Contractors who build large solar parks still lay modules by hand. A crew lifts several hundred glass modules a day, outdoors, and tires or breaks glass. They need a solar panel installation robot: a six-axis arm with its own gripper, bolted to a trailer beside the tracker line. It takes framed modules (2,280 × 1,130 mm, 35 kg) and steel cross-members (1,920 × 100 × 50 mm, 20 kg) from racks around it, one at a time, and lays them level on the line.

It works in rain, dust and sun inside a fenced cell. If power fails it must stay where it stands and drop nothing. The trailer supplies 400 V three-phase, 24 V and air at 6 bar. Its frame has M20 bolts in two rows 852 mm apart.

The maker is a machine builder working in small series. Tooling must pay for itself on forty robots a year, and tall pieces don't fit upright on its machining centre.

| Item | Target or limit |
|---|---|
| Yearly volume | 40 |
| Load at the tool face | 110 kg |
| Load held by the gripper | 50 kg |
| Tool face | ISO 9409-1-160-6-M10 |
| Reach to the tool face, from the centre of turn | at least 2.8 m |
| Module's middle when laid | 2.6 m out, 1.1 m above the trailer floor |
| Working arc | a full turn |
| Quarter turn with a module | 4 s at most |
| Mass with gripper | 2,200 kg at most |
| Fixed base with its plugs | within 1,200 × 1,000 mm |
| Mean electrical power | 8 kW |
| Build cost without control cabinet | €90,000 |

---

**What hangs on the arm**

The gripper has to span a 1.92 m cross-member, so it will be long and its load sits far from the wrist. I allow it 60 to 70 kg. With a 35 kg module that makes 95 to 105 kg at the tool face. I carry modules level and limit acceleration to 2 m/s².

For reach I take a shoulder 400 mm out from the turning axis, a lower arm of 1,120 mm and a forearm of 1,375 mm set 150 mm above the elbow. The wrist adds 280 mm. The elbow can't open fully: at its limit shoulder and wrist are 2.46 m apart, so the tool face reaches 0.40 + 2.46 + 0.28 = 3.14 m.

**Keeping the forearm's moment off the shoulder**

The obvious layout puts the third drive at the elbow. At full reach I estimate the shoulder would then hold 3.0 kN m from the payload, 1.8 from a 75 kg wrist, 1.8 from elbow and forearm, 0.5 from the lower arm and 0.9 from the 81 kg elbow drive. That is 8.0 kN m, against the 4.75 kN m I can rate a suitable reducer at. Springs could lift about 2.9 of it at that angle, which still leaves 5.1.

So I put both drives in the turret and turn the forearm through a 320 mm crank and a rear link. The forearm keeps its angle when the lower arm swings, and axis 2 carries only weight at the elbow: 345 kg × 9.81 × 1.12 m = 3.8 kN m, plus about 0.9 for arm and link. Axis 3 holds 110 × 9.81 × 1.655 + 75 × 9.81 × 1.375 = 2.8 kN m.

Axis 2 would still be near its rating with the arm level, which costs heat and power. A counterweight giving 3.5 kN m at half a metre weighs 714 kg and breaks the mass limit. Two spring balancers do it instead. Their four springs have a rate of about 35 N/mm each. With the arm level they are compressed 171 mm and pull 24 kN at a lever of 146 mm, which is 3.5 kN m.

**Six drives from few types**

The cost aim settles this: axes 1 to 3 share one type of 6 kW motor, axes 4 to 6 one type of 2 kW motor, and the shoulder takes the same 201:1 reducer twice. Its motor gives 28 N m × 201 = 5.6 kN m before losses, above the 4.75 rated. At 110°/s it turns 3,685 rpm, under its 4,000.

Axis 1 needs an open centre for cables, so I use a hollow 39:1 reducer driven from the side. An upright motor is 282 mm long before its coupling, and the gear case stands only 250 mm above the foot. The motor therefore lies flat and drives through a 2:1 bevel pair and spur gears of 31, 54 and 61 teeth: 2 × 61/31 × 39 = 153:1. The reducer's bearings take 20 kN m; full reach asks about 12.

The wrist motors sit behind the elbow, where they help balance the forearm. Three concentric shafts run through it. They turn at up to 1,200 rpm; I estimate the middle tube's first critical speed at 1,630, still to be tested. With 50 kg carried level in the cups, axis 5 holds 50 × 9.81 × 0.80 + 70 × 9.81 × 0.73 = 894 N m, against 1,080 rated. Axis 4 sees the same with the gripper turned crosswise, against 1,090. Axis 6 asks 182 N m at 2 m/s², against 760.

A fixed stop would cost axis 1 part of its turn. Mine slides 72 mm each way in a track, which gives ±180° and about 3° over.

**Castings, plate and profile**

Forty a year should pay for patterns but not for dies, so the large housings are sand cast. Base, turret, lower arm and crank are ductile iron. Elbow, forearm and fork are A356, because weight there counts at the elbow. The forearm's 150 mm tube with 11 mm walls weighs about 12 kg in aluminium and 32 in iron. These three are sent out for temper T6, which their threads need. The castings get draft, mostly 1.5°, and machining stock on the faces that are cut.

The turret's sole, the bore for its stop dog and the forearm's ends are too tall for the machining centre. They need a gantry mill with a pit beside it, or an outside borer.

The riser is welded from S235 plate and lifts the foot to 590 mm. With the tool pointing down, the wrist stands 845 mm above the work. At 1.1 m laying height the riser adds about 0.16 m of reach. It also houses the cable loop, which hangs 525 mm below the foot.

**Holding glass and steel**

Side clamps on a module would need room between neighbours on the line. I hold it from above with eight 80 mm suction cups in two circuits. They give 8 × 200 N × 85/60 = 2,270 N. Rain lowers the friction on glass from 0.5 to about 0.2. At 3 m/s² in the worst direction a 50 kg load would then ask 1,255 N, more than the 1,133 N of a single circuit. The controller therefore holds it to 2 m/s², which asks 50 × (9.81 + 2 × √26) = 1,000 N. The arm may start from 80 kPa, where the cups give 2,133 N, so the margin is 2.1, or 1.07 with one circuit lost. That is thin for a guessed friction, which must still be measured on wet glass.

Two magnets lift a cross-member, and a swinging hook then closes under each end. The frame is two slotted 6063 profiles, 2,000 mm long, so plates and sensors can be moved without new drilling.

**Cables, air and a dead supply**

The harness hangs in a loop in the riser, so that 1.8 m of it shares the twist, and rises through axis 1. It has slack between the turret's cheeks and passes through the lower arm. Above the elbow a sprung carriage pays out 230 mm of conduit for the wrist.

Every motor has a spring brake; at the shoulder it holds 48 N m × 201 = 9.6 kN m. In motion the brakes grip too hard: on axis 1, 48 N m × 153 = 7.3 kN m against an estimated 1,400 kg m² is about 14 m/s² at 2.6 m, where a wet 50 kg load asks 50 × (9.81 + 14/0.2) = 3,990 N and slips off the cups. At a stop or a power cut the drives therefore slow the arm first, in 1.7 s. From 45°/s, which is 2.04 m/s at 2.6 m, that takes 1.2 m/s² along the path; with 1.6 toward the turning axis it makes 2.0, which the cups hold. Only then do the brakes close, 2 s after the stop began. If the supply is dead, a buffer in the cabinet feeds drives and brakes until then: 8 kW × 2 s = 16 kJ. The loaded arm runs on by 38° meanwhile, so the gates unlock only once it stands. Check valves keep the vacuum, the magnets hold without air and the hooks are toggle-locked. Brakes can be released by hand only with the drives off and a key held turned.

**Building and reaching it**

The riser is welded first and its pads machined together. Base, gears and reducer follow, then the turret. Lower arm and crank go between the cheeks, each followed by its reducer, cover and motor. Elbow, forearm, shafts and fork come next, then balancers, dress pack and gripper. The forearm's shafts get most of their gears in place; the base's shafts and the wrist's cartridges are built on the bench. The pins of turret and tool flange are pressed in there too, so that this force doesn't pass through the reducers' bearings. Each oil room has plugs, and stop posts and buffers can be changed.

**Check against the brief**

- Yearly volume, 40: patterns, plate and bar suit it, with no dies. That the patterns pay for themselves isn't shown; their price has to be spread over the forty and set against the machining they save.
- 110 kg at the tool face: met on static torque at full reach.
- 50 kg in the gripper: the cups hold it on both circuits. With a gripper of 70 kg that makes 120 kg at the tool face, so I rate the arm for 120. Axis 2 then holds 355 kg × 9.81 × 1.12 m = 3.9 kN m, plus about 0.9 for arm and link, and the balancers take 3.5 of it. With the gripper stretched forward, axis 3 holds 9.81 × (50 × 2.175 + 70 × 2.105 + 75 × 1.375) = 3.5 kN m, against 4.75. The wrist's sums above already count 70 kg. Met on static torque; weighing has to show that the gripper stays within 70 kg with the vacuum reservoirs on it.
- Tool face: met, 160 mm circle with six M10.
- Reach: met, 3.14 m.
- Laying place: met, with the lower arm 12° forward and the forearm 39° down.
- Full turn: met, ±180°.
- Quarter turn in 4 s: met. It peaks at 45°/s, and at 2.6 m the module sees about 1.9 m/s².
- Mass: met, about 1,900 kg. My 1,695 kg estimate grows 12% with these plain-walled castings.
- Base: met, 1,044 × 900 mm.
- Trailer bolts: met, 22 mm holes in rows 852 mm apart.
- Mean power, 8 kW: to be tested; the balancers serve it.
- Weather: to be tested. Seals, gaskets, drains and coatings are there for it.
- Holding without power: brakes met once the arm stands. Through the stop a wet 50 kg load asks 1,000 N of the cups' 2,133, so that is met if the friction is 0.2 as guessed; to be tested with the supply cut in mid-turn. Holding a module from then on is missed: the vacuum fades in the end, perhaps over someone who has come to free the arm. Each circuit needs a vacuum reservoir, and its volume has to be worked out from the leak measured on wet glass and the time it takes to prop the module.
- Cost: not costed. Shared motors and reducers, sand castings and stock profile serve it. Pieces, bought units and assembly have to be priced and added up against the €90,000 before release.

Some weak spots remain. The spur gears' teeth stay as hobbed after hardening. Full axis speeds are for the empty gripper only. If a drive itself fails in motion, its brake grips at once, and a wet module may slip off inside the fence. That hazard is still open: the brakes must grip more softly, or the gripper needs catches under the module's frame that clear its neighbours on the line. Neither is in the model yet, and I won't release the robot without one of them. A fast overrun of axis 1, or of axis 2 backward, bends a stop post, which is then changed; after one on axis 3 the arm must be inspected. The controller has to limit some combined positions of arm, link and wrist.

I haven't yet put the reservoirs into the model below. Without them I won't release the robot, nor before the wet friction is measured, the stop is tested with the supply cut and the gripper is weighed.

design.py (build123d, millimetres) builds the pieces and their assembly, and ends with product, the parts list, where each made piece names the folder of its shop programs. Its other words: bodies: what moves as one, the first standing still; joins: how the copies of a body hold; joints: a tree, each at 0 in the pose drawn; stops: copies that meet at the end of a range; loops: pins that close a linkage; couples: gears, screws, belts and cables; springs: their two ends; cables: drawn only; order: each copy with the way it comes from, and how far; show: about six seconds of the product at work; stands: false if it is held, hung or bolted down; mounted: what a wall, door or bench holds; yearly: how many are made in a year; spec: the ratings, loads, sizes and flows of such a product; drives: what moves each axis; tools: tool points with their payload; tolerances: datums, sizes and fits that matter, by piece. Part 1 of 6:

FILE: design.py
"""Solar panel installation robot: a six-axis arm with a parallel link, on its riser, with dress pack and module gripper."""

import math
from collections import defaultdict, namedtuple
from contextlib import contextmanager
from functools import cache

from build123d import *


def circle_of(count, pitch_d, start=0.0, centre=(0, 0)):
    """Evenly spaced points on a bolt circle."""
    turns = [math.radians(start + 360 * k / count) for k in range(count)]
    return [(centre[0] + pitch_d / 2 * math.cos(a), centre[1] + pitch_d / 2 * math.sin(a)) for a in turns]


def grid_of(xs, ys):
    return [(x, y) for x in xs for y in ys]


def block_of(x0, x1, y0, y1, r=0):
    """The corners (x, y, radius) of a rectangle."""
    return [(x0, y0, r), (x1, y0, r), (x1, y1, r), (x0, y1, r)]


def square_of(w, h, r=0):
    return block_of(-w / 2, w / 2, -h / 2, h / 2, r)


# ---------------------------------------------------------------- sizes

# Axes
FOOT_Z = 590  # the arm's foot above the floor
A2_OUT, A2_UP = 400, 1000
ARM_L = 1120
FORE_UP, FORE_L = 150, 1375
FLANGE_L = 280
CRANK_L, LEVER_DROP = 320, 5  # crank and elbow lever, and the lever's angle under the forearm's line
ARM_LEAN, FORE_RISE, WRIST_BEND = 21, 17, 102

# Shop standards
STOCK, END_STOCK, DRAFT = 4, 5.5, math.tan(math.radians(1.5))  # machining stock on level faces, and at the parting on drafted ones
EDGE_BREAK = 0.5  # the chamfer on cut edges that a hand meets
CENTRE = [(0, 0)]
PITCH = {3: 0.5, 4: 0.7, 5: 0.8, 6: 1, 8: 1.25, 10: 1.5, 12: 1.75, 16: 2, 20: 2.5, 24: 3}
CLEAR = {3: 3.4, 4: 4.5, 5: 5.5, 6: 6.6, 8: 9, 10: 11, 12: 13.5, 16: 17.5, 24: 26}
CAP_HEAD = {3: (5.5, 2.5), 4: (7, 3), 5: (8.5, 4), 6: (10, 5), 8: (13, 6), 10: (16, 8), 12: (18, 10), 16: (24, 14)}  # ISO 4762: head, key
BUTTON_HEAD = {6: (10.5, 3.3, 4), 8: (14, 4.4, 5)}  # ISO 7380: head, height, key
LARGE_WASHER = {6: (6.4, 18, 1.6), 8: (8.4, 23, 4), 12: (13, 35, 5), 16: (17, 45, 6)}  # ISO 7093 for M6, DIN 6340 above
Key = namedtuple("Key", "w h length seat way")  # DIN 6885 A; depth in the shaft and in the hub
KEY_5, KEY_6, KEY_8, KEY_10 = Key(5, 5, 20, 3, 2.3), Key(6, 6, 25, 3.5, 2.8), Key(8, 7, 50, 4, 3.3), Key(10, 8, 25, 5, 3.3)
LOW_KEY_10, LOW_KEY_14 = Key(10, 6, 25, 3.7, 2.4), Key(14, 6, 32, 4, 2.1)  # DIN 6885-3, for the hollow shafts
PRESS, HUB_FIT, PLAY = 0.05, 0.03, 0.04  # a pressed pin and a gear's seat over their bores, and a pilot under it
RING_FIT = 0.012  # a bearing's rings are this tight: k5 or m5 on the shaft, M6 in the housing
GLUE_PLAY = 0.03  # a seat for retaining compound is this much under its bore
WIDE_BORE, WIDE_PLAY = 200, 0.16  # wider bores are E8, since the bought reducers' pilots can't be made smaller
RING_CORD, RING_SEAT = 2, 2.8  # an O-ring lies in the chamfer of each sealed pilot bore, squeezed by 15 to 18%
LIP_TAPER = 1.7  # a shaft that passes through a lip seal ends in a cone of 30 degrees
UNIT_FOOT = 10  # the feet of bought clamps and valves
GAUGE_W, GAUGE_R = 8, 192  # mastering: a blade drops into a pair of notches on axes 1, 4, 5 and 6, a 10 pin into a pair of holes on axes 2 and 3

# Bought drives; the reducers' lengths count back from the output face
Servo = namedtuple("Servo", "flange plate body length pilot circle screw shaft reach key rotor stack")
MAIN_MOTOR = Servo(180, 18, 165, 282, 114.3, 200, 12, 35, 58, Key(10, 8, 40, 5, 3.3), 95, 135)
WRIST_MOTOR = Servo(110, 12, 104, 190, 95, 130, 8, 19, 40, Key(6, 6, 28, 3.5, 2.8), 60, 92)
Reducer = namedtuple("Reducer", "outside pilot length case flange carrier bore case_holes case_screw carrier_holes carrier_screw through ratio")
BASE_REDUCER = Reducer(446, 400, 101, (12, 101), (25, 55), 300, 100, circle_of(24, 424, 7.5), 10, circle_of(12, 224, 15), 16, False, 39)
SHOULDER_REDUCER = Reducer(328, 270, 122, (15, 121), (90, 115), 230, 52, circle_of(20, 300, 108)[:19], 12, circle_of(10, 180, 18), 16, True, 201)
WRIST_REDUCER = Reducer(200, 170, 84, (7, 78), (34, 50), 144, 60, circle_of(12, 186, 15), 8, circle_of(12, 126, 15), 8, True, 53)
HAND_REDUCER = Reducer(190, 160, 70, (6, 70), (16, 30), 136, 22, circle_of(12, 176, 15), 8, circle_of(12, 120, 15), 8, False, 37)

# Gears
# The shims that set the bevel gears' backlash aren't drawn
Spur = namedtuple("Spur", "module teeth")
BASE_WHEEL, BASE_IDLER, BASE_PINION = Spur(3, 61), Spur(3, 54), Spur(3, 31)
SHAFT_WHEEL, MOTOR_PINION, FORK_GEAR = Spur(2, 77), Spur(2, 23), Spur(2, 68)
BACKLASH = 0.12
Bevel = namedtuple("Bevel", "module teeth face bore hub front back key")  # front, back: the bore's ends from the apex
BEVEL_WHEEL, BEVEL_PINION = Bevel(3, 36, 18, 32, 50, 24, 66, KEY_10), Bevel(3, 18, 18, 20, 44, 40, 68, KEY_6)
BEND_MITRE, HAND_MITRE = Bevel(2.5, 36, 14, 34, 52, 38, 87, LOW_KEY_10), Bevel(2, 26, 12, 15, 28, 20, 44, KEY_5)

# Riser
RISER_X, RISER_L, RISER_W, RISER_WALL, RISER_BEND = -30, 910, 800, 10, 16
RISER_PLATE = square_of(1030, 900, 25)
RISER_FLOOR_T, RISER_TOP_T, PAD_T = 20, 25, 25
RISER_WALL_H = FOOT_Z - RISER_FLOOR_T - RISER_TOP_T - PAD_T
PAD_L, PAD_W, FOOT_PIN = 180, 120, 16
ANCHORS = grid_of((-480, -340, -115, 115, 340, 480), (-426, 426))
FEET = grid_of((-400, 250), (-340, 340))
FOOT_BOLTS = [(-45, 0), (45, 0)]
BASE_BOLTS = [(x + u, y) for x, y in FEET for u, _ in FOOT_BOLTS]

# Base and axis 1; heights from the foot
FOOT_T, PLINTH_LOW, PLINTH_TOP, BASE_TOP, CASE_FLOOR, CASE_TOP, DECK_TOP, TURRET_LOW = 56, 12, 52, 250, 272, 347, 410, 465
PLINTH = [(-465, -305, 40), (310, -305, 40), (310, -215, 60), (279, -150, 30), (279, 150, 30), (310, 215, 60), (310, 305, 40), (-465, 305, 40), (-465, 225, 50), (-320, 110, 80), (-320, -110, 80), (-465, -225, 50)]
COLUMN = [(-300, -88, 60), (-85, -88, 40), (-45, -124, 45), (288, -124, 40), (288, 235, 110), (-300, 235, 190)]
LEGS = [((-240, -10), 237, 345), ((-215, 135), 147, 285), ((215, 165), 62, 150)]  # they fall from the column to the feet: root, angle, reach
CASE_BOLTS = [(-200, -38), (-110, -38), (25, -75), (115, -75), (205, -75), (-230, 45), (230, 40), (-175, 125), (185, 130), (-90, 180), (5, 180), (100, 180)]
CASE_GRIP, CASE_THREAD, CASE_BOSS = 40, 29, 43  # they go up through bosses in the dry base into blind bosses, so that none pierces the oil room
CASE_DOWELS = [(-160, 50), (160, 50)]
POD_TURN = 228
IDLER_AT = circle_of(1, BASE_WHEEL.module * (BASE_WHEEL.teeth + BASE_IDLER.teeth), POD_TURN)[0]
POD = circle_of(1, BASE_WHEEL.module * (BASE_IDLER.teeth + BASE_PINION.teeth), POD_TURN, IDLER_AT)[0]  # the upright shaft
POD_BOLTS, POD_DOWELS = circle_of(4, 184, 45), circle_of(2, 184, 90)
CASE = [(300, -300, 299), (300, 300, 299), (-300, 300, 299), (-300, -50, 40), (-330, -120, 60), (-330, -353, 60), (-85, -353, 55), (-62, -300, 25)]
POD_BAND = [(-333, -120, 60), (-333, -356, 63), (-83, -356, 55), (-58, -297, 10), (-200, -120, 10)]
CASE_ROOM, POD_ROOM = 260, 116  # radii
DECK = [(355, -357, 354), (355, 355, 354), (-215, 355, 330), (-416, 182, 40), (-416, -182, 30), (-334, -205, 30), (-334, -357, 62)]
DECK_BOLTS = [p for p in circle_of(20, 562, 12) if math.dist(p, POD) > POD_ROOM + 20] + [(-298, -321)]
DOME = block_of(-322, -85, -345, -238, 50)
MOTOR1_Z, MOTOR1_OUT = 158, 195  # motor 1: height of its axis, and its flange from the upright shaft
WHEEL_Z = (298, 328)
IDLER_LAND, IDLER_BOSS_R = 292, 35  # a boss grips the idler's axle up to just under the gear
TUBE_D, TUBE_BOLTS = 80, circle_of(4, 124, 45)
# The oil stands at the top of the spur gears, with air and the breather above it. The reducer is shut off from it by two lip seals and is full of grease,
# which is pumped in at the rim of its case until it comes out of a relief valve over the sun gear
GREASE_IN, GREASE_OUT, INPUT_SEAL = Rot(0, 0, 60) * Pos(BASE_REDUCER.outside / 2 - 1, 0, -40) * Rot(0, 90, 0), [(46, 0)], (120, 140, 7)
STOP_R, STOP_FLOAT, STOP_SHOE, STOP_POST, STOP_SINK = 354, 72, (64, 140, 12), 45, 22
KEEPER_BOLTS = grid_of((-43, 43), (-140, 0, 140))
DOG_Z, DOG_DEPTH = 512, 80
BOX_X, BOX_Y, BOX_Z, BOX_L, BOX_H, BOX_D, BOX_FLOOR = 280, -72, 161, 480, 172, 78, 8
BOX_BOLTS, EARTH_SCREW = grid_of((30, 200), (-56, 56)), [(26, 0)]
BOX_SEAL, BOX_GROOVE = (12, 214, -70, 70), (8, 2)  # a gasket lies in a groove round the window and the screws
BOX_DRAIN, BOX_DRAIN_Y = (120, 60), 2 - BOX_H / 2
ENTRY, ENTRY_AT = (126, 84, 20), (115, 0)
PANEL_BOLTS = grid_of((-95, 95), (-78, 78))
PLUGS, PLUG_BOLTS = [(-72, 0), (-12, 0), (48, 0)], grid_of((-16, 16), (-65, 65))  # size 24 B housings
AIR_INLET = (88, 0)
BOARD_L, BOARD_W, BOARD_T, BOARD_POST, BOARD_FLOOR = 90, 120, 1.6, 12, 13  # the floor is thicker under the boards, for blind holes
BOARDS, BOARD_HOLES = [(-168, 0), (-66, 0)], grid_of((-40, 40), (-55, 0, 55))
BRAKE_PLUGS = ENCODER_PLUGS = [(-24, 48), *[(-24, 36 - 16 * k) for k in range(6)]]  # the inlet and one for each axis
BUTTON_PLUGS, BOARD_TOP = [(12, y - 5) for _, y in BRAKE_PLUGS[1:]], BOARD_FLOOR + BOARD_POST + BOARD_T
KEY_PLUG, DRIVES_OFF_PLUG = (30.5, 48), (30.5, 55.5)
CELLS, CELL_PEGS = [(2, 8), (24, 8)], [(6, -2.75), (-6, -49.25)]  # the plus ends of two AA holders, and their pegs

# Turret; x and y from axis 2, z toward the near side
TURRET_CORE_LINE = [(-178, 178, 60), (-178, -82, 170), (160, -525, 20), (548, -525, 20), (548, -462, 20), (452, -345, 300), (384, -245, 200), (360, -118, 150), (440, 12, 22), (386, 84, 22), (300, 14, 70), (188, 82, 60), (112, 178, 140)]
TURRET_FACE_LINE = [(-178, 178, 60), (-178, -82, 170), (275, -525, 20), *TURRET_CORE_LINE[3:]]
CHEEK_POCKET = [(120, -165, 25), (20, -205, 15), (275, -455, 25), (480, -455, 15), (350, -255, 150), (328, -110, 150), (355, -35, 15), (290, -20, 60), (205, 28, 15), (205, -70, 150)]
TURRET_GAP = [(-250, -186, 25), (-52, -186, 20), (176, -486, 30), (600, -486, 30), (640, -440, 20), (740, -440, 25), (740, 250, 25), (-250, 250, 25)]
CHEEK_IN, CHEEK_OUT, RING_Z, CARRIER_Z = 158, 214, 220, 130
HAUNCH = 18  # it fills the corner between each cheek and the web, and ends at the crank's outer face
COVER_D, COVER_T = 336, 30
COVER_Z = CARRIER_Z + SHOULDER_REDUCER.flange[1]
COVER_PLUGS = [(0, -116), (-62, 103)]  # drain and filler
CABLE_WINDOW, HORN_HOLE, HORN_PIN_L = (248, -384), (366, 24), 64
HORN_BUFFER = (33, 64, 40)  # the rear stop of axis 2: the arm's lug meets this sleeve a degree past its range
# The forward stop of axis 2: two long-stroke dampers stand on the web's top, in a notch of the bridge, and meet a solid pad on the arm 3 degrees past its range.
# They take 940 J in 10 degrees; the loaded arm brings 680 J at full speed
DAMPER_D, DAMPER_H, DAMPER_STUD, DAMPERS = 65, 64, 16, [(0, -42), (0, 42)]
DAMPER_SEAT, DAMPER_NOTCH, STOP_PAD = Pos(-77, -218) * Rot(0, 0, 22), 88, Pos(120, 143) * Rot(0, 0, 10)
TURRET_Y, TURRET_FLOOR = TURRET_LOW - A2_UP, 45

# Lower arm: rows of x, back, front, half width, corner radius
ARM_ROWS = [(0, 104, 104, 78, 40), (90, 104, 134, 80, 44), (200, 103, 151, 81, 48), (430, 94, 153, 81, 50), (700, 70, 132, 80, 50), (900, 62, 104, 79, 48), (1020, 68, 84, 78, 44), (ARM_L, 76, 76, 77, 40)]
ARM_WALL, ARM_HALF, HUB_R, HUB_FLANGE_R, ARM_EYE_R = 11, 84, 108, 132, 82
ARM_WINDOWS, ARM_WINDOW_D = [(500, 30), (680, 30)], 72  # the upper one lies below the sweep of the elbow's cheek
ARM_LUG = (362, -4)
ARM_HARNESS = (300, 60)  # a clamp keeps the harness in front of the lug, out of the way of the turret's horn
AXLE_D, AXLE_SEAT, AXLE_LANDS = 60, 62, (50, 70)  # the lands under the seals are ground and hard-chromed
HUB_FLAT, ARM_PAD_X, ARM_PAD_Y = -108, 280, -60  # the link's buffer meets the flat, and the link's eye a buffer sunk into the arm's back
ARM_HOLLOW, ARM_HOLLOW_R = (818, -172), 120  # a hollow in the arm's back clears the link's upper eye while the buffer makes its stroke

# Rear link
LINK_WEB = [(0, 44, 10), (0, -44, 10), (179, -117, 200), (429, -238, 200), (650, -335, 20), (712, -210, 30), (736, -98, 25), (972, -48, 300), (ARM_L, -42, 10), (ARM_L, 42, 10), (958, 32, 300), (723, -20, 200), (478, -36, 300), (250, -27, 200)]
LINK_WEIGHT = [(240, -30, 14), (185, -114, 14), (429, -244, 200), (662, -347, 20), (720, -213, 40), (730, -8, 14), (478, -25, 300)]
LINK_RAMP = [(486, -46), (429, -244), (255, -60)]  # the weight's faces fall from the first two to the web at the third
LINK_HALF, WEIGHT_HALF, EYE_HALF, EYE_R = 24, 45, 30, 52
LINK_HOLE, LINK_PAD_X, LINK_PAD_Y, LINK_PAD_BOLTS = (691, -82), 350, -31, [(-38, 0), (38, 0)]
PIN_D, PIN_SEAT, PIN_FACE, ROLLER_HALF, EYE_BORE = 50, 60, 130, 20, 80
Circlip = namedtuple("Circlip", "bore thickness groove slot width lug gap")  # DIN 472
EYE_CLIP = Circlip(EYE_BORE, 2.5, 83.5, 2.65, 7, 9.5, 10)

# Balancers; x from the elbow toward the shoulder
BALANCER_Z, BALANCER_PIN_R = 290, 147
SLEEVE_W, SLEEVE_T, SLEEVE_WALL, SLEEVE_R, SLEEVE_X = 200, 90, 4, 12, (45, 700)
END_T, HEAD_TOP, YOKE_L, YOKE_IN, YOKE_OUT = 20, 155, 245, -13, 15
HEAD_BEARING_W, YOKE_BEARING_W, WIPER_W = 28, 25, 5
TIE_RODS, PULL_RODS = grid_of((-85, 85), (-30, 30)), [(-46, 0), (46, 0)]
SPRING_D, SPRING_WIRE, SPRING_COILS, SPRING_FREE, SPRING_SEAT, PULL_L = 76, 12, 24, 560, 5, 579  # shot-peened SiCr wire with ground ends
ELBOW_AT = (ARM_L * math.sin(math.radians(ARM_LEAN)), ARM_L * math.cos(math.radians(ARM_LEAN)))
BALANCER_L = math.dist(ELBOW_AT, (0, BALANCER_PIN_R))
SPRING_L = round(PULL_L + YOKE_L + SLEEVE_X[1] - SPRING_SEAT - BALANCER_L, 2)

# Elbow; x back from its axis, y up. Rows: x, low, high, half width, lower and upper radius
ELBOW_ROWS = [(-140, 48, 252, 102, 98, 98), (0, 42, 262, 116, 92, 104), (190, 32, 292, 136, 76, 116), (350, 30, 313, 142, 66, 119)]
ELBOW_NOSE, ELBOW_BAND = (47.5, 252, 103, 98, 98), (28, 316, 145, 68, 122)
ELBOW_FRONT, ELBOW_REAR, BULKHEAD, GEAR_FLOOR, GEAR_ROOF, MOTOR_FACE = -130, 340, 262, 300, 375, 395
ELBOW_CHEEK = [(-90, 150, 15), (-90, -62, 88), (165, -176, 40), (374, -166, 30), (378, 5, 20), (330, 30, 15), (330, 150, 15)]
ELBOW_GAP = [(-200, -240, 10), (450, -240, 10), (450, 27, 10), (310, 27, 10), (250, 16, 40), (125, 40, 60), (62, 92, 70), (-62, 92, 70), (-95, 54, 10), (-200, 30, 10)]  # the nose clears the arm while the buffer makes its stroke
ELBOW_ROOM = [(-102, 108, 10), (70, 108, 60), (135, 56, 50), (266, 44, 10), (310, 44, 10), (310, 320, 10), (-102, 320, 10)]
ELBOW_IN, ELBOW_OUT, ELBOW_WALL = 88, 122, 13
CAP_BOSS_R, PIN_BOSS_R, CHEEK_EDGE = 79, 44, 2
LEVER = circle_of(1, 2 * CRANK_L, -LEVER_DROP)[0]
CUP_Z, CAP_BOLTS = 106, circle_of(6, 134, 30)
WRIST_MOTORS = [(0, 100), (-80, -60), (80, -60)]  # axes 4, 5, 6 about the forearm's line
GEAR_X, GEAR_W, GEAR_ROOM = (314, 334, 354), 16, 85
GEAR_COVER_BOLTS = [(0, -103), (-124, 12), (124, 12), (-104, 92), (104, 92), (-66, 134), (66, 134)]
GEAR_COVER_DOWELS = [(-98, 48), (98, 48)]
GUARD_BOLTS = [(368, 108), (368, 182)]
GUARD_HOOP = [(400, 356), (600, 150), (392, -150)]
TRAY_POSTS, TRAY_PAD, TRAY_Y, TRAY_T = grid_of((150, 260), (-32, 32)), 314, 360, 6
TRAY = [(-470, -50, 15), (412, -65, 15), (412, 65, 15), (-25, 65, 20), (-25, 235, 15), (-145, 235, 15), (-145, 65, 20), (-470, 50, 15)]
RAIL_X, RAIL_BOLTS, RAIL_CLAMPS, CONDUIT_Y = (-390, 125), [(-410, 0), (190, 0)], (-351, -23), 558
RETRACTOR_STROKE, RETRACTOR_SPRING, RETRACTOR_LINE = 230, (RAIL_X[0] + 6, RAIL_X[1] - 25), 48
CONDUIT_D, CLAMP_UP, CLAMP_BOLTS, TRAY_CLAMP = 46, 46, [(-37, 0), (37, 0)], (-85, 205)
HARNESS_D, HARNESS_CLAMP = 39, (-28, 112)
STAY_D, STAY_FROM, STAY_RUN, STAY_BEND, STAY_R, STAY_END = 25, -425, 575, 48, 80, 55

# Forearm and wrist; x as on the elbow
FORE_D, FORE_WALL, FORE_END, FORE_RING = 150, 11, -1100, 101
FORE_BOLTS, FORE_FLANGE, FORE_SPIGOT = circle_of(8, 178, 22.5), 30, 130
FORE_WASHER = (13, 20, 2)  # ISO 7092, hardened: it keeps the screws' heads from sinking into the aluminium
FORE_PIN, SEAL_WALL = [(89, 0)], FORE_END + 50
GUIDE_X, GUIDE_PAD, GUIDE_TOP, GUIDE_BOLTS = -1078, 254, 364, [(-8, -44), (20, -44)]
NECK_D, BARREL_R, BARREL_HALF, BEND_CARRIER_Z = 120, 88, 70, 66
ROLL_FACE = FORE_END - WRIST_REDUCER.flange[1]
CROSS_X = -FORK_GEAR.module * FORK_GEAR.teeth  # the lower cross shaft
FORK_IN, FORK_NEAR, FORK_FAR, FORK_FLOOR, FORK_NOSE = 74, 124, 104, 90, -228
FORK_CHEEK = [(102, -102, 101), (102, 102, 101), (-130, 102, 200), (-222, 84, 84), (-222, -84, 84), (-130, -102, 200)]
FORK_COVER_BOLTS = [(88, 0), (55, 69), (55, -69), (-30, 88), (-30, -88), (-120, 88), (-120, -88), (-196, 58), (-196, -58)]
# The stops of axis 5: two buffers, sunk into the fork between its cheeks, meet the wrist's neck a degree past the range
FORK_BUFFER_D, FORK_BUFFER_H, FORK_BUFFER_STUD, FORK_BUFFER_ROOM = 50, 30, 15, 60
FORK_STOP, FORK_BUFFER_AT = 123, (135, -86)  # the bend at which a seat lies along the neck, and its place there
FORK_BUFFER_SEATS = [Rot(side, 0, -FORK_STOP) * Pos(*FORK_BUFFER_AT) * Rot(-90, 0, 0) for side in (0, 180)]
CARTRIDGE_D, CARTRIDGE_BOLTS = 60, circle_of(4, 80, 45)
TOOL_D, TOOL_RECESS, TOOL_BOLTS, TOOL_PIN = 200, 100, circle_of(6, 160), [(0, 80)]  # ISO 9409-1-160-6-M10
TOOL_T = FLANGE_L + FORK_NOSE - HAND_REDUCER.flange[1]

# Gripper; x along the beams from the flange, z up from the flange's face
BEAM_X, BEAM_Y, BEAM_W, BEAM_H, BEAM_TOP, BEAM_SLOTS = (-1730, 270), 170, 60, 120, -180, (-30, 30)
BEAM_MID, BEAM_LOW, BEAM_SIDE = BEAM_TOP - BEAM_H / 2, BEAM_TOP - BEAM_H, BEAM_Y + BEAM_W / 2
BAR, SLOT_LIP, PROFILE_CORNER = 45, 4.5, 2
T_SLOT = [(-5, 0), (-5, -SLOT_LIP), (-10, -SLOT_LIP), (-10, -10), (-6.5, -13.5), (6.5, -13.5), (10, -10), (10, -SLOT_LIP), (5, -SLOT_LIP), (5, 0)]  # slot 10
GRIP_X, HANGER_STEP, POST_OUT = -800, 660, 888
HANGER_L, POST_L, CUP_OUT, TWIN_CUPS, CUP_PLATE_T, CUP_LIP = 305, 180, 45, 84, 10, -565
ADAPTER_T, ADAPTER_PLATE_T, RIB_T = 22, 10, 10
ADAPTER_NECK = 120  # its weld stays clear of the flange screws' heads
NECK_L = -BEAM_TOP - ADAPTER_PLATE_T - ADAPTER_T
ADAPTER_BOLTS = grid_of((-315, -180, -45, 60, 245), (-BEAM_Y, BEAM_Y))
LONG_RIB, LONG_RIBS = [(ADAPTER_NECK / 2, 0), (365, 0), (365, 12), (335, 50, 20), (215, 82, 60), (ADAPTER_NECK / 2, 82)], (158, 202)
SHORT_RIB, SHORT_RIBS = [(ADAPTER_NECK / 2, 0), (185, 0), (185, 12), (124, 44, 60), (98, 84, 50), (98, NECK_L), (ADAPTER_NECK / 2, NECK_L)], (40, 140, 220, 320)
JUNCTION_X, JUNCTION_BOLTS = 222, grid_of((-30, 30), (-102, 102))
CLAMP_PIVOT, CLAMP_FEET = (62, -18), grid_of((-150, -10), (-38, 38))
HOOK_SEAT, HOOK_DROP = (-16, -2), 98  # shut, the level seat lies past centre under the pivot, so that the load holds the hook on its stop; the finger only leads in
HOOK = [(-20, -20, 16), (20, -20, 16), (20, 16, 30), (HOOK_SEAT[0], 58, 30), (HOOK_SEAT[0], HOOK_DROP, 3), (HOOK_SEAT[1], HOOK_DROP, 6), (68, 116, 4), (65, 128, 4), (HOOK_SEAT[0] - 18, 112, 12), (HOOK_SEAT[0] - 18, 44, 30), (-20, 14, 30)]
HOOK_BOLTS = [(0, -10), (0, 10)]
LIFTER_BOLTS, LIFTER_MAGNETS = grid_of((-70, 70), (-25, 25)), [(-74, 0), (74, 0)]
LIFTER_PLATE_BOLTS = grid_of((-100, 100), (-BEAM_Y, BEAM_Y))
SENSOR_BARS, SENSOR_BOLTS = (-1385, -1160), grid_of((-20, 20), (-105, -55))
VALVE_X, VALVE_PLATE_BOLTS = -880, grid_of((-200, 200), (-BEAM_Y, BEAM_Y))
ISLAND, ISLAND_BOLTS = (105, -70), grid_of((-98, 98), (-35, 35))
EJECTORS, EJECTOR_BOLTS = [(105, 45), (105, 105)], [(-72, 0), (72, 0)]
AIR_UNIT, AIR_UNIT_BOLTS = (-120, -64), [(-58, 0), (58, 0)]
SHIELD_POSTS, SHIELD_POST_L, SHIELD_L, SHIELD_W, SHIELD_LIP = grid_of((-130, 130), (8,)), 230, 530, 220, 26
SPLICE_X, SPLICE_BOLTS = 16, grid_of((-95, 95), BEAM_SLOTS)
MODULE_X, MODULE_BOLTS = -1270, [(-58, 0), (58, 0)]
AIR_HOSE, AIR_HOSE_Y, BEAM_TIES, TIE_W, TIE_T = 10, -184, (-430, -530, -610), 7.6, 1.8


# ---------------------------------------------------------------- sketches and forms


def outline(corners, inset=0.0):
    """A face through corners (x, y) or (x, y, radius), its edge moved inward by inset."""
    points = [Vector(c[0], c[1]) for c in corners]
    hand = math.copysign(1, sum(p.cross(q).Z for p, q in zip(points, points[1:] + points[:1])))
    bends = []
    for k, corner in enumerate(corners):
        a, b = (points[k] - points[k - 1]).normalized(), (points[(k + 1) % len(points)] - points[k]).normalized()
        turn = hand * math.atan2(a.cross(b).Z, a.dot(b))
        tip = points[k] + Vector(0, 0, hand).cross(a + b) * (inset / (1 + a.dot(b)))
        r = max(corner[2] - inset * math.copysign(1, turn), 1) if len(corner) > 2 and corner[2] else 0
        leg = r * math.tan(abs(turn) / 2)
        bends.append((tip - a * leg, tip + (b - a).normalized() * (r / math.cos(turn / 2) - r) if r else None, tip + b * leg))
    edges = []
    for (start, middle, end), following in zip(bends, bends[1:] + bends[:1]):
        if middle is not None:
            edges.append(Edge.make_three_point_arc(start, middle, end))
        if (following[0] - end).length > 1e-6:
            edges.append(Edge.make_line(end, following[0]))
    face = Face(Wire(edges))
    return face if face.normal_at().Z > 0 else -face


def level(corners, z, inset=0.0):
    return outline(corners, inset).moved(Pos(0, 0, z))


def drafted(corners, low, high, parting=0.0, under=0.0, over=0.0, inset=0.0, draft=DRAFT):
    """A cast block that is widest at the parting; under and over round its lower and upper edge."""
    heights = sorted({low, min(max(parting, low), high), high})
    widest = min(abs(z - parting) for z in heights)
    with BuildPart() as block:
        loft([level(corners, z, inset + (abs(z - parting) - widest) * draft) for z in heights], ruled=True)
        for end, radius in ((0, under), (-1, over)):
            if radius:
                fillet(block.faces().sort_by(Axis.Z)[end].edges(), radius)
    return block.part


def spun(profile, place=Location()):
    """A solid of revolution about z through corners (r, z) or (r, z, radius)."""
    return Solid.revolve(outline(profile).moved(Rot(90, 0, 0)), 360, Axis.Z).moved(place)


def boss(at, r, low, high, parting=0.0, edge=0.0):
    """A round cast boss that has radius r at its end farthest from the parting."""
    heights = sorted({low, min(max(parting, low), high), high})
    far = max(abs(z - parting) for z in heights)
    side = [(r + (far - abs(z - parting)) * DRAFT, z, edge if z in (low, high) else 0) for z in heights]
    return spun([(0, low), *side, (0, high)], Pos(*at))


def rod(d, low, high, place=Location()):
    return Solid.make_cylinder(d / 2, high - low, Plane.XY.offset(low)).moved(place)


def prism(corners, low, high, place=Location()):
    return Solid.extrude(level(corners, low), (0, 0, high - low)).moved(place)


def hexagon(flats):
    return circle_of(6, flats / math.cos(math.pi / 6))


ALONG_X, ALONG_Y = Rot(0, 90, 0), Rot(-90, 0, 0)  # they turn z into x and into y

# A turned piece: where it starts on z, then (diameter, end) along its outside and its bore. A third number is that step's chamfer;
# on the outside it is taper times as long as it is deep.
Turned = namedtuple("Turned", "start outside inside edge taper", defaults=((), 0.5, 1))


def contour(piece, inside=False):
    """The line (r, z) of a turned piece's outside or bore, with a chamfer on each edge that stands out."""
    steps, way = (piece.inside or [(0, piece.outside[-1][1])], -1) if inside else (piece.outside, 1)
    line, z = [], piece.start
    for k, (d, end, *given) in enumerate(steps):
        for other, at, inward in ((k - 1, z, 1), (k + 1, end, -1)):
            outer_end = not 0 <= other < len(steps)
            drop = 99 if outer_end else way * (d - steps[other][0]) / 2
            c = min(given[0] if given and (outer_end or not given[0]) else piece.edge, drop) if d and drop > 0.3 else 0
            run = c * (piece.taper if given and outer_end and not inside else 1)
            line += [(d / 2 - way * c, at), (d / 2, at + inward * run)][::inward] if c else [(d / 2, at)]
        z = end
    return [p for p, before in zip(line, [None] + line) if p != before]


def section_of(piece):
    """The half section of a turned piece, to be revolved about z."""
    return outline(contour(piece) + contour(piece, True)[::-1]).moved(Rot(90, 0, 0))


def tooth_half(module, teeth, r):
    """Half the angle of an involute tooth of 20 degrees at radius r."""
    pitch_r, pressure = module * teeth / 2, math.radians(20)
    there = math.acos(min(pitch_r * math.cos(pressure) / r, 1))
    return (math.pi * module / 2 - BACKLASH) / (2 * pitch_r) + math.tan(pressure) - pressure - math.tan(there) + there


def tooth_outline(gear, z):
    """A spur gear's outline; a tooth stands on +x."""
    radii = [gear.module * (gear.teeth / 2 + h) for h in (-1.25, -0.2, 1)]
    turns = [[(r, 2 * math.pi * k / gear.teeth + way * tooth_half(*gear, r)) for r in radii[::-way]] for k in range(gear.teeth) for way in (-1, 1)]
    flanks = [[(r * math.cos(a), r * math.sin(a), z) for r, a in flank] for flank in turns]
    return Face(Wire([e for flank, following in zip(flanks, flanks[1:] + flanks[:1]) for e in (Edge.make_three_point_arc(*flank), Edge.make_line(flank[-1], following[0]))]))


def keyway(bore, key, low, high):
    return prism(block_of(0, bore / 2 + key.way, -key.w / 2, key.w / 2), low, high)


def key_outline(key):
    return square_of(key.length, key.w, key.w / 2)


# ---------------------------------------------------------------- machined features
# side: where the tool comes from; at: the face's coordinate on that axis; points: the other two coordinates, in the order x, y, z.
# size: a diameter, or (length, width, corner radius); core: the diameter that is open already, or that is left standing; lead: the chamfer.
Cut = namedtuple("Cut", "kind name side at points size depth core lead", defaults=(0, 0))


def outward(side):
    return Vector(*[float(side[0] + "1") * (axis == side[1]) for axis in "XYZ"])


def faced(name, side, at, size, points=CENTRE, core=0, stock=STOCK):
    return Cut("face", name, side, at + float(side[0] + "1") * stock, points, size, stock, core)


def spigot(name, side, at, d, height, out):
    return Cut("spigot", name, side, at, CENTRE, out, height, d, 1)


def back_faced(name, side, at, d, points, core):
    return Cut("back face", name, side, at, points, d, 2 * STOCK, core)


def pocket(name, side, at, size, depth, points=CENTRE, core=0):
    return Cut("pocket", name, side, at, points, size, depth, core)


def seat(name, side, at, d, depth, points=CENTRE, core=0, lead=1):
    """A bore that fits: M6 for a bearing, E8 if it is wide, H7 for all else."""
    return Cut("seat", name, side, at, points, d - RING_FIT * ("bearing" in name) + WIDE_PLAY * (d > WIDE_BORE), depth, core, lead)


def drilled(name, side, at, points, d, depth):
    return Cut("drill", name, side, at, points, d, depth)


def reamed(name, side, at, points, d, depth):
    return Cut("ream", name, side, at, points, d, depth, 0, 0.5)


def tapped(name, side, at, points, m, depth, through=False):
    return Cut("tap through" if through else "tap", name, side, at, points, m, depth)


def broken(name, side, at, rim, points=CENTRE):
    """The chamfer round a machined face; rim is its diameter, or its outline."""
    return Cut("edge", name, side, at, points, rim, EDGE_BREAK)


def clamp_holes(side, at, points, depth, d=8):
    """Holes for the screws that hold a casting on the machine's table."""
    return Cut("point drill", "clamp holes", side, at, points, d, depth)


def pin_at(unit):
    """Where a pin clocks a link on a reducer's carrier: on the screws' circle."""
    return [(round(math.hypot(*unit.carrier_holes[0])), 0)]


def oil_port(name, side, at, points, wall, stock=STOCK):
    """A spot face and an M16 hole through the wall, for a plug with its seal."""
    return [faced(f"{name} land", side, at, 26, points, stock=stock), tapped(name, side, at, points, 16, wall, through=True)]


def keyseat(shaft, key, z):
    return pocket("keyseat", "+X", shaft / 2 + 0.1, (key.w, key.length, key.w / 2), key.seat + 0.1, [(0, z)])


def mouths(cut):
    axis = "XYZ".index(cut.side[1])
    return [Vector(*p[:axis], cut.at, *p[axis:]) for p in cut.points]


def frames(cut):
    """The feature's places, with z toward the tool."""
    return [Plane(p, (0, 1, 0) if cut.side[1] == "X" else (1, 0, 0), outward(cut.side)).location for p in mouths(cut)]


def pilot_hole(cut):
    """Diameter and depth of the drilled hole under a tap or a reamer."""
    if cut.kind == "ream":
        return cut.size - (0.2 if cut.size <= 13 else 0.5), cut.depth + 2
    return round(cut.size - PITCH[cut.size] + 0.001, 1), cut.depth + 3 * PITCH[cut.size] * (cut.kind == "tap")


def cutters(cut):
    """The room that a feature takes out of its piece."""
    if cut.kind == "edge":
        c, deep = cut.depth, 1.5 * cut.depth
        if isinstance(cut.size, list):
            form = Solid.extrude(level(cut.size, 0, -c), (0, 0, -deep)) - Solid.make_loft([level(cut.size, z, c + z).outer_wire() for z in (0, -deep)], ruled=True)
        else:
            form = spun([(cut.size / 2 - c, 0), (cut.size / 2 - c + deep, 0), (cut.size / 2 - c + deep, -deep)])
    elif isinstance(cut.size, tuple):
        form = prism(square_of(*cut.size), -cut.depth, 0.5 * (cut.kind == "face"))
    else:
        r, c, deep = cut.size / 2, cut.lead, cut.depth
        mouth = [(r + c, 0), (r, -c)] if c else [(r, 0.5 * (cut.kind == "face"))]
        if cut.kind == "spigot":
            form = spun([(cut.core / 2 - c, 0), (r, 0), (r, -deep), (cut.core / 2, -deep), (cut.core / 2, -c)])
        elif cut.kind in ("tap", "ream"):
            d, below = pilot_hole(cut)
            form = spun([(0, 0), *mouth, (r, -deep), (d / 2, -deep), (d / 2, -below), (0, -below)])
        else:
            form = spun([(0, mouth[0][1]), *mouth, (r, -deep), (0, -deep - 0.6 * r * (cut.kind == "point drill"))])
    return [form.moved(place) for place in frames(cut)]


def machine(cuts):
    """Takes the features out of the piece that is being built."""
    if cuts:
        add([room for cut in cuts for room in cutters(cut)], mode=Mode.SUBTRACT)


def pierce(points, d, low, high):
    """Through holes along z in the piece that is being built."""
    add([rod(d, low, high, Pos(*p)) for p in points], mode=Mode.SUBTRACT)


def shifted(points, *centres):
    return [(x + u, y + v) for x, y in centres for u, v in points]


# A flat piece: outline, thickness, holes as (points, diameter), windows as outlines, and the chamfer on outline and windows.
Plate = namedtuple("Plate", "corners thickness holes windows edge", defaults=((), (), 0))


def rims(flat):
    """The edges of a flat piece's outline and windows, on both faces."""
    faces = flat.faces().sort_by(Axis.Z)
    return [edge for face in (faces[0], faces[-1]) for wire in face.wires() if len(wire.edges()) > 1 for edge in wire.edges()]


def cut_plate(plate, cuts=()):
    with BuildPart() as piece:
        extrude(outline(plate.corners), plate.thickness)
        for window in plate.windows:
            extrude(outline(window), plate.thickness, mode=Mode.SUBTRACT)
        if plate.edge:
            chamfer(rims(piece), plate.edge)
        for points, d in plate.holes:
            pierce(points, d, 0, plate.thickness)
        machine(cuts)
    return piece.part


def turn_piece(turned, cuts=()):
    with BuildPart() as piece:
        revolve(section_of(turned), Axis.Z)
        machine(cuts)
    return piece.part


# A folded piece: the corners (x, y) of its middle line, thickness, inner bend radius, and its ends on z.
Folded = namedtuple("Folded", "line thickness radius low high")


def fold_corners(piece):
    """The section of a folded piece, with true inner and outer bend radii."""
    points, sides = [Vector(*p) for p in piece.line], []
    ways = [(q - p).normalized() for p, q in zip(points, points[1:])]
    for hand in (1, -1):
        side = []
        for p, a, b in zip(points, ways[:1] + ways, ways + ways[-1:]):
            q = p + Vector(0, 0, hand).cross(a + b) * (piece.thickness / 2 / (1 + a.dot(b)))
            turn = hand * a.cross(b).Z
            side.append((q.X, q.Y, 0 if abs(turn) < 1e-9 else piece.radius + piece.thickness * (turn < 0)))
        sides += side[::hand]
    return sides


def fold_section(piece):
    return level(fold_corners(piece), piece.low)


def fold_piece(folded, holes=(), edge=0):
    with BuildPart() as piece:
        extrude(fold_section(folded), folded.high - folded.low)
        if edge:
            chamfer(rims(piece), edge)
        machine(holes)
    return piece.part


# ---------------------------------------------------------------- riser

RISER_FLOOR = Plate(RISER_PLATE, RISER_FLOOR_T, [(ANCHORS, 22)], [square_of(RISER_L - 90, RISER_W - 90, 40)], EDGE_BREAK)
RISER_TOP = Plate(RISER_PLATE, RISER_TOP_T, [(shifted(BASE_BOLTS, (-RISER_X, 0)), 30)], [square_of(560, 480, 120)], EDGE_BREAK)
RISER_SHELL = Folded([(x * (RISER_L - RISER_WALL) / 2, y * (RISER_W - RISER_WALL) / 2) for x, y in ((-1, 0), (-1, -1), (1, -1), (1, 0))], RISER_WALL, RISER_BEND, 0, RISER_WALL_H)
RISER_PAD = Plate(square_of(PAD_L, PAD_W), PAD_T)  # the four are faced, tapped and reamed together after welding
RISER_PAD_CUTS = [tapped("foot bolts", "+Z", PAD_T, FOOT_BOLTS, 24, PAD_T, through=True), reamed("foot pin", "+Z", PAD_T, CENTRE, FOOT_PIN, PAD_T)]


def make_riser_floor():
    return cut_plate(RISER_FLOOR)


def make_riser_top():
    return cut_plate(RISER_TOP)


def make_riser_shell():
    return fold_piece(RISER_SHELL)


def make_riser_pad():
    return cut_plate(RISER_PAD, RISER_PAD_CUTS)


# ---------------------------------------------------------------- base and axis 1

BOX_FACE = Plane((BOX_X, BOX_Y, BOX_Z), (0, 1, 0), (1, 0, 0)).location
BASE_ROOF, ROOF_CLAMPS = 24, [(-150, 5), (70, -45), (165, -25), (-110, 115), (115, 115), (0, 125)]
BOX_LAND = (125, 425, 62.5)  # the sweep of the disc cutter that faces the land for the box
BASE_CUTS = [
    clamp_holes("+Z", FOOT_T + STOCK, FEET, FOOT_T + 2 * STOCK),
    clamp_holes("+Z", BASE_TOP + STOCK, ROOF_CLAMPS, BASE_ROOF + STOCK),
    faced("soles", "-Z", 0, (190, 130, 12), FEET),
    faced("top", "+Z", BASE_TOP, (610, 380, 12), [(-6, 55)]),
    faced("bolt seats", "+Z", FOOT_T, 52, BASE_BOLTS),
    Cut("side face", "box land", "+Z", BASE_TOP, [(BOX_X + BOX_LAND[2], 25)], BOX_LAND, BOX_H + 8),
    drilled("foot bolts", "-Z", 0, BASE_BOLTS, CLEAR[24], FOOT_T),
    reamed("foot pins", "-Z", 0, FEET[::3], FOOT_PIN, FOOT_T + STOCK),
    drilled("gear case screws", "+Z", BASE_TOP, CASE_BOLTS, CLEAR[16], CASE_GRIP),
    Cut("back spot", "screw seats", "+Z", BASE_TOP - CASE_GRIP, CASE_BOLTS, 26, 3, CLEAR[16]),
    reamed("dowels", "+Z", BASE_TOP, CASE_DOWELS, 10, 14),
    tapped("connector box screws", "+X", BOX_X, shifted(BOX_BOLTS + EARTH_SCREW, (BOX_Y, BOX_Z)), 6, 10),
]


def leg_sections(root, angle, rows):
    """A leg's sections, from rows of height, length and half width."""
    return [level(block_of(-20, length, -half, half, half - 6), z).moved(Pos(*root) * Rot(0, 0, angle)) for z, length, half in rows]


@cache
def base_pattern():
    with BuildPart() as form:
        add(drafted(PLINTH, PLINTH_LOW, PLINTH_TOP, over=10))
        add(drafted(COLUMN, PLINTH_LOW, BASE_TOP + STOCK))
        add(drafted(block_of(BOX_X - 40, BOX_X + 11, -80, 162, 9), PLINTH_LOW, BASE_TOP + STOCK))  # the pad behind the box
        for x, y in FEET:
            add(drafted(square_of(165, 105, 22), -STOCK, FOOT_T + STOCK - 1, PLINTH_LOW, over=5).moved(Pos(x, y)))
        for root, angle, reach in LEGS:
            loft(leg_sections(root, angle, ((PLINTH_LOW, reach, 32), (88, reach - 6, 30), (232, 45, 25))), ruled=True)
    return form.part


@cache
def base_core():
    with BuildPart() as core:
        add(drafted(PLINTH, -50, PLINTH_TOP - 16, PLINTH_LOW, inset=28, over=6))
        add(drafted(COLUMN, PLINTH_LOW, BASE_TOP - BASE_ROOF, inset=15, over=4) - prism(block_of(BOX_X - 16, BOX_X + 20, -60, 150), 80, BASE_TOP))
        for root, angle, reach in LEGS:  # the legs are hollow, with walls of 16, so that they freeze with the column
            loft(leg_sections(root, angle, ((PLINTH_LOW + 18, reach - 44, 16), (88, reach - 48, 14), (212, 32, 9))), ruled=True)
        add([boss(at, 18, BASE_TOP - CASE_GRIP - 2, BASE_TOP, BASE_TOP, edge=2) for at in CASE_BOLTS], mode=Mode.SUBTRACT)
        add(boss((0, 0), 58, 100, BASE_TOP + 50))
        add(prism(square_of(*ENTRY), -50, 20, BOX_FACE * Pos(*ENTRY_AT)))
        loft([level(block_of(BOX_X + 3, BOX_X + 70 - lean, -125 + lean, 180 - lean), z) for z, lean in ((PLINTH_LOW, 0), (BASE_TOP + 20, 8))], ruled=True)  # its print leaves a flat for the box
    return core.part


def make_base():
    with BuildPart() as base:
        add(base_pattern())
        add(base_core(), mode=Mode.SUBTRACT)
        machine(BASE_CUTS)
    return base.part


CASE_BOTTOM, IDLER_SEAT = CASE_FLOOR - BASE_TOP, IDLER_LAND - BASE_TOP
CASE_CLAMPS, DECK_CLAMPS = circle_of(4, 562, 3), [circle_of(1, 634, a)[0] for a in (0, 60, 130, 270, 320)]

GEAR_CASE_CUTS = [
    clamp_holes("+Z", CASE_TOP + STOCK, CASE_CLAMPS, 11, 14),
    clamp_holes("-Z", BASE_TOP - STOCK, CASE_CLAMPS, 30, 14),
    clamp_holes("-Z", BASE_TOP + 20, CASE_CLAMPS, 75),
    faced("underside", "-Z", BASE_TOP, (660, 680, 12), [(-15, -26)]),
    seat("floating 6206", "-Z", BASE_TOP, 62, 17, [POD]),
    reamed("dowels", "-Z", BASE_TOP, CASE_DOWELS + shifted(POD_DOWELS, POD), 10, 12),
    faced("rim", "+Z", CASE_TOP, (660, 680, 12), [(-15, -26)]),
    faced("screw seats", "+Z", CASE_FLOOR, 30, shifted(POD_BOLTS[1:], POD), stock=2),
    pocket("shaft way", "+Z", CASE_FLOOR + 2, 55, 9, [POD]),
    faced("idler land", "+Z", IDLER_LAND, 2 * IDLER_BOSS_R + 10, [IDLER_AT], stock=2),
    pocket("screw seat in the boss", "+Z", IDLER_LAND, 20, IDLER_LAND - CASE_FLOOR, shifted(POD_BOLTS[:1], POD)),
    pocket("axle way", "-Z", BASE_TOP, 39.4, IDLER_SEAT / 2 + 1, [IDLER_AT]),
    pocket("axle way", "+Z", IDLER_LAND, 39.4, IDLER_SEAT / 2 + 1, [IDLER_AT]),
    seat("idler axle", "+Z", IDLER_LAND, 40, IDLER_SEAT + 0.5, [IDLER_AT], core=39.4),
    faced("seal land", "+Z", CASE_FLOOR, 116, stock=2),
    seat("shaft seal", "+Z", CASE_FLOOR, 100, 10),
    pocket("tube way", "-Z", BASE_TOP, 88, CASE_BOTTOM - 9.5),
    tapped("base screws", "-Z", BASE_TOP, CASE_BOLTS, 16, CASE_THREAD),
    drilled("angle drive screws", "-Z", BASE_TOP, shifted(POD_BOLTS, POD), CLEAR[12], CASE_BOTTOM),
    tapped("deck screws", "+Z", CASE_TOP, DECK_BOLTS, 12, 26),
    reamed("deck dowels", "+Z", CASE_TOP, circle_of(2, 562, 129), 10, 14),
]


@cache
def gear_case_pattern():
    with BuildPart() as form:
        add(drafted(CASE, BASE_TOP - STOCK, CASE_TOP + STOCK))
        add(drafted(POD_BAND, BASE_TOP - STOCK, (BASE_TOP + CASE_TOP) / 2))  # it ends in a seam round the pod
        for at, r in (((0, 0), CASE_ROOM), (POD, POD_ROOM)):
            add(boss(at, r - 2, CASE_FLOOR + 2, CASE_TOP + 20, CASE_TOP + 20, edge=6), mode=Mode.SUBTRACT)
        add([boss(at, 16, CASE_FLOOR - 4, BASE_TOP + CASE_BOSS, edge=3) for at in CASE_BOLTS])
        add(boss(IDLER_AT, IDLER_BOSS_R, CASE_FLOOR - 4, IDLER_LAND + 2, edge=3))
    return form.part


def make_gear_case():
    with BuildPart() as case:
        add(gear_case_pattern())
        machine(GEAR_CASE_CUTS)
    return case.part


DECK_PARTING, DOME_TOP, DECK_SINK = 396, 430, 13
OIL_FILLER = [(-150, -295)]
REDUCER_LAND_R, STOP_LAND = 227, block_of(-STOP_R - 57, -STOP_R + 57, -166, 166, 17)
DECK_CUTS = [
    clamp_holes("+Z", DECK_TOP, DECK_CLAMPS, 48),
    faced("underside", "-Z", CASE_TOP, (660, 680, 12), [(-15, -26)]),
    faced("reducer land", "+Z", DECK_TOP, 464, core=BASE_REDUCER.pilot - 12),
    faced("stop land", "+Z", DECK_TOP, (130, 350, 12), [(-STOP_R - 5, 0)]),
    broken("reducer land", "+Z", DECK_TOP, 2 * REDUCER_LAND_R),
    broken("stop land", "+Z", DECK_TOP, STOP_LAND),
    faced("filler land", "+Z", DOME_TOP - 2, 30, OIL_FILLER, stock=2),
    seat("reducer pilot", "+Z", DECK_TOP, BASE_REDUCER.pilot, 38, core=BASE_REDUCER.pilot - 12, lead=RING_SEAT),
    pocket("stop track", "+Z", DECK_TOP, (STOP_SHOE[0] + 0.5, STOP_SHOE[1] + 2 * STOP_FLOAT, STOP_SHOE[2]), STOP_SINK, [(-STOP_R, 0)]),
    drilled("track drains", "+Z", DECK_TOP - STOP_SINK, grid_of((-STOP_R,), (-120, 0, 120)), 12, 26),
    pocket("gauge notch", "+Z", DECK_TOP, (GAUGE_W, 36, 3), 8, [(0, 250)]),
    pocket("screw heads", "+Z", DECK_TOP, 22, DECK_SINK, DECK_BOLTS[:-1]),
    pocket("screw head in the dome", "+Z", DOME_TOP, 22, DOME_TOP - DECK_TOP + DECK_SINK, DECK_BOLTS[-1:]),
    drilled("deck screws", "-Z", CASE_TOP, DECK_BOLTS, CLEAR[12], DECK_TOP - DECK_SINK - CASE_TOP),
    tapped("reducer screws", "+Z", DECK_TOP, BASE_REDUCER.case_holes, 10, 24),
    tapped("keeper screws", "+Z", DECK_TOP, shifted(KEEPER_BOLTS, (-STOP_R, 0)), 12, 23),
    tapped("oil filler", "+Z", DOME_TOP - 2, OIL_FILLER, 16, 16),
    drilled("oil way", "+Z", DOME_TOP - 2, OIL_FILLER, 14, DOME_TOP - DECK_PARTING + 3),
    reamed("dowels", "-Z", CASE_TOP, circle_of(2, 562, 129), 10, 12),
]


@cache
def deck_pattern():
    with BuildPart() as form:
        loft([level(DECK, z, inset) for z, inset in ((364, 24), (382, 0.5), (DECK_PARTING, 0), (DECK_TOP - 6, 0.3), (DECK_TOP - 2, 4))], ruled=True)
        add(drafted(CASE, CASE_TOP - STOCK, 390, DECK_PARTING, inset=1.5))
        add(boss((0, 0), REDUCER_LAND_R, 400, DECK_TOP + STOCK))
        add(drafted(STOP_LAND, 400, DECK_TOP + STOCK))
        add(drafted(DOME, 400, DOME_TOP, over=10))
        add(spun([(0, 335), (256, 335), (254, 374, 8), (195, 374), (194, DECK_PARTING), (195, 420), (0, 420)]), mode=Mode.SUBTRACT)
        add(drafted(block_of(-275, -100, -318, -245, 25), 335, DECK_PARTING - 3, 335, over=6), mode=Mode.SUBTRACT)
    return form.part


def make_deck():
    with BuildPart() as deck:
        add(deck_pattern())
        machine(DECK_CUTS)
    return deck.part


# Angle drive: the origin is the bevel gears' apex, x toward the motor, y up
ANGLE_TOP, ANGLE_WALL = BASE_TOP - MOTOR1_Z, BEVEL_PINION.back + 27
ANGLE_RETAINERS = circle_of(2, 86)
ANGLE_HOUSING_CUTS = [
    faced("top flange", "+Y", ANGLE_TOP, (270, 270, 12), [(-8, 0)], stock=END_STOCK),
    seat("bearing 6206", "+Y", -BEVEL_WHEEL.back + 4, 62, 20, lead=1.5),
    pocket("shaft relief", "+Y", -BEVEL_WHEEL.back - 16, 50, 2),
    tapped("gear case screws", "+Y", ANGLE_TOP, POD_BOLTS, 12, 22),
    reamed("dowels", "+Y", ANGLE_TOP, POD_DOWELS, 10, 14),
    faced("motor flange", "+X", MOTOR1_OUT, (200, 200, 12), stock=END_STOCK),
    seat("motor pilot", "+X", MOTOR1_OUT, MAIN_MOTOR.pilot, 18, core=100, lead=RING_SEAT),
    faced("bearing wall", "+X", ANGLE_WALL, 106, core=54),
    seat("bearing 3207", "+X", ANGLE_WALL, 72, 27, core=54),
    pocket("shoulder", "+X", BEVEL_PINION.back, 63, 8, core=54),
    tapped("retainers", "+X", ANGLE_WALL, ANGLE_RETAINERS, 6, 13),
    tapped("motor screws", "+X", MOTOR1_OUT, circle_of(4, MAIN_MOTOR.circle, 45), 12, 28, through=True),
    faced("drain land", "+Z", 80, 30, [(0, -42)], stock=3),
    tapped("oil drain", "+Z", 80, [(0, -42)], 16, 24, through=True),
]


@cache
def angle_housing_pattern():
    with BuildPart() as form:
        add(spun([(0, -94), (78, -90, 22), (78, 70), (0, 70)], ALONG_Y))
        add(spun([(0, 0), (69, 0), (69, 90), (77, 100), (77, 180), (0, 180)], ALONG_X))
        add(drafted(block_of(-127, 112, 56, ANGLE_TOP + END_STOCK, 4), -124, 124) & prism(square_of(256, 248, 60), 40, 110, Pos(-8, 0) * ALONG_Y))
        add(drafted(block_of(MOTOR1_OUT - 27, MOTOR1_OUT + END_STOCK, -90, 90, 4), -90, 90) & rod(236, 150, 220, ALONG_X))
        add(boss((0, -42), 17, 0, 83))
    return form.part


@cache
def angle_housing_core():
    with BuildPart() as core:
        add(spun([(0, -BEVEL_WHEEL.back + 4), (62.5, -BEVEL_WHEEL.back + 4, 3), (62.5, 160), (0, 163)], Pos(-4, 0) * ALONG_Y))
        add(spun([(0, 0), (57, 0), (57, 61.5), (27, 61.5), (27, ANGLE_WALL + STOCK), (60, ANGLE_WALL + STOCK, 5), (60, MOTOR1_OUT - 16), (50, MOTOR1_OUT - 16), (50, 260), (0, 263)], ALONG_X))
    return core.part


def make_angle_housing():
    with BuildPart() as housing:
        add(angle_housing_pattern())
        add(angle_housing_core(), mode=Mode.SUBTRACT)
        machine(ANGLE_HOUSING_CUTS)
    return housing.part


# The drive of axis 1
UPRIGHT_END = WHEEL_Z[1] - MOTOR1_Z - 1
UPRIGHT_SHAFT = Turned(-BEVEL_WHEEL.back - 16, [(30 + RING_FIT, -BEVEL_WHEEL.back), (BEVEL_WHEEL.bore + 0.04, -BEVEL_WHEEL.front), (38, ANGLE_TOP), (30 + RING_FIT, UPRIGHT_END)])
UPRIGHT_KEYS = [(BEVEL_WHEEL.bore, KEY_10, -48), (30, KEY_8, 140)]
UPRIGHT_SHAFT_CUTS = [tapped("end screw", "+Z", UPRIGHT_END, CENTRE, 12, 26), *[keyseat(*k) for k in UPRIGHT_KEYS]]
COUPLING_AT, COUPLING_D, COUPLING_HUB, JAW_GAP, SPIDER_W, SPIDER_BORE = 103, 80, 26, 3, 18, 44  # the jaw coupling gives 0.17 sideways; seat and pilot stray 0.12
PINION_SHAFT = Turned(BEVEL_PINION.front, [(BEVEL_PINION.bore + HUB_FIT, BEVEL_PINION.back), (35 + RING_FIT, ANGLE_WALL), (42, COUPLING_AT), (MAIN_MOTOR.shaft + RING_FIT, 133)])
PINION_KEYS = [(BEVEL_PINION.bore, KEY_6, 54), (MAIN_MOTOR.shaft, KEY_10, 117)]
PINION_SHAFT_CUTS = [keyseat(*k) for k in PINION_KEYS]
BASE_PINION_BLANK = Turned(ANGLE_TOP + 16, [(42, ANGLE_TOP + 28), (60, WHEEL_Z[0] - MOTOR1_Z), (BASE_PINION.module * (BASE_PINION.teeth + 2), WHEEL_Z[1] - MOTOR1_Z, 0)], [(30, WHEEL_Z[1] - MOTOR1_Z)])
WHEEL_WEB, WHEEL_BOLTS, WHEEL_PILOT = 12, circle_of(6, 130), 110
BASE_WHEEL_BLANK = Turned(WHEEL_Z[0] - WHEEL_Z[1], [(BASE_WHEEL.module * (BASE_WHEEL.teeth + 2), 0, 0)], [(150, -WHEEL_WEB), (WHEEL_PILOT, 0)])
BASE_WHEEL_CUTS = [drilled("hub screws", "+Z", 0, WHEEL_BOLTS, CLEAR[8], WHEEL_WEB)]
IDLER_RING = WHEEL_Z[0] + 27
BASE_IDLER_BLANK = Turned(WHEEL_Z[0], [(BASE_IDLER.module * (BASE_IDLER.teeth + 2), WHEEL_Z[1], 0)], [(72 - RING_FIT, IDLER_RING), (64, WHEEL_Z[1])])
IDLER_AXLE = Turned(BASE_TOP + 1, [(40 + PRESS, IDLER_LAND), (45, WHEEL_Z[0]), (35 + RING_FIT, IDLER_RING - 1)], edge=1)
IDLER_AXLE_CUTS = [tapped("end screw", "+Z", IDLER_RING - 1, CENTRE, 16, 30)]
CABLE_TUBE = Turned(BASE_TOP - TURRET_LOW - 5, [(TUBE_D, -6, 2), (BASE_REDUCER.bore - 0.04, 0), (142, 8)], [(68, 8, 3)], 1, LIP_TAPER)
CABLE_TUBE_CUTS = [drilled("screws", "+Z", 8, TUBE_BOLTS, CLEAR[6], 8), tapped("relief valve", "+Z", 8, GREASE_OUT, 6, 8), drilled("grease way", "+Z", 8, GREASE_OUT, 4, 14)]


def hob_gear(blank, gear, low, high, bore=0, key=None, cuts=()):
    with BuildPart() as wheel:
        rim = gear.module * (gear.teeth - 6)
        revolve(section_of(blank._replace(outside=[(min(d, rim), *rest) for d, *rest in blank.outside])), Axis.Z)
        if key:
            add(keyway(bore, key, blank.start, blank.outside[-1][1]), mode=Mode.SUBTRACT)
        machine(cuts)
        extrude(Face(tooth_outline(gear, low).outer_wire(), [Wire.make_circle(rim / 2, Plane.XY.offset(low))]), high - low, (0, 0, 1))
    return wheel.part


def make_upright_shaft():
    return turn_piece(UPRIGHT_SHAFT, UPRIGHT_SHAFT_CUTS)


def make_pinion_shaft():
    return turn_piece(PINION_SHAFT, PINION_SHAFT_CUTS)


def make_base_pinion():
    return hob_gear(BASE_PINION_BLANK, BASE_PINION, WHEEL_Z[0] - MOTOR1_Z, WHEEL_Z[1] - MOTOR1_Z, 30, KEY_8)


def make_base_wheel():
    return hob_gear(BASE_WHEEL_BLANK, BASE_WHEEL, BASE_WHEEL_BLANK.start, 0, cuts=BASE_WHEEL_CUTS)


def make_base_idler():
    return hob_gear(BASE_IDLER_BLANK, BASE_IDLER, *WHEEL_Z)


def make_idler_axle():
    return turn_piece(IDLER_AXLE, IDLER_AXLE_CUTS)
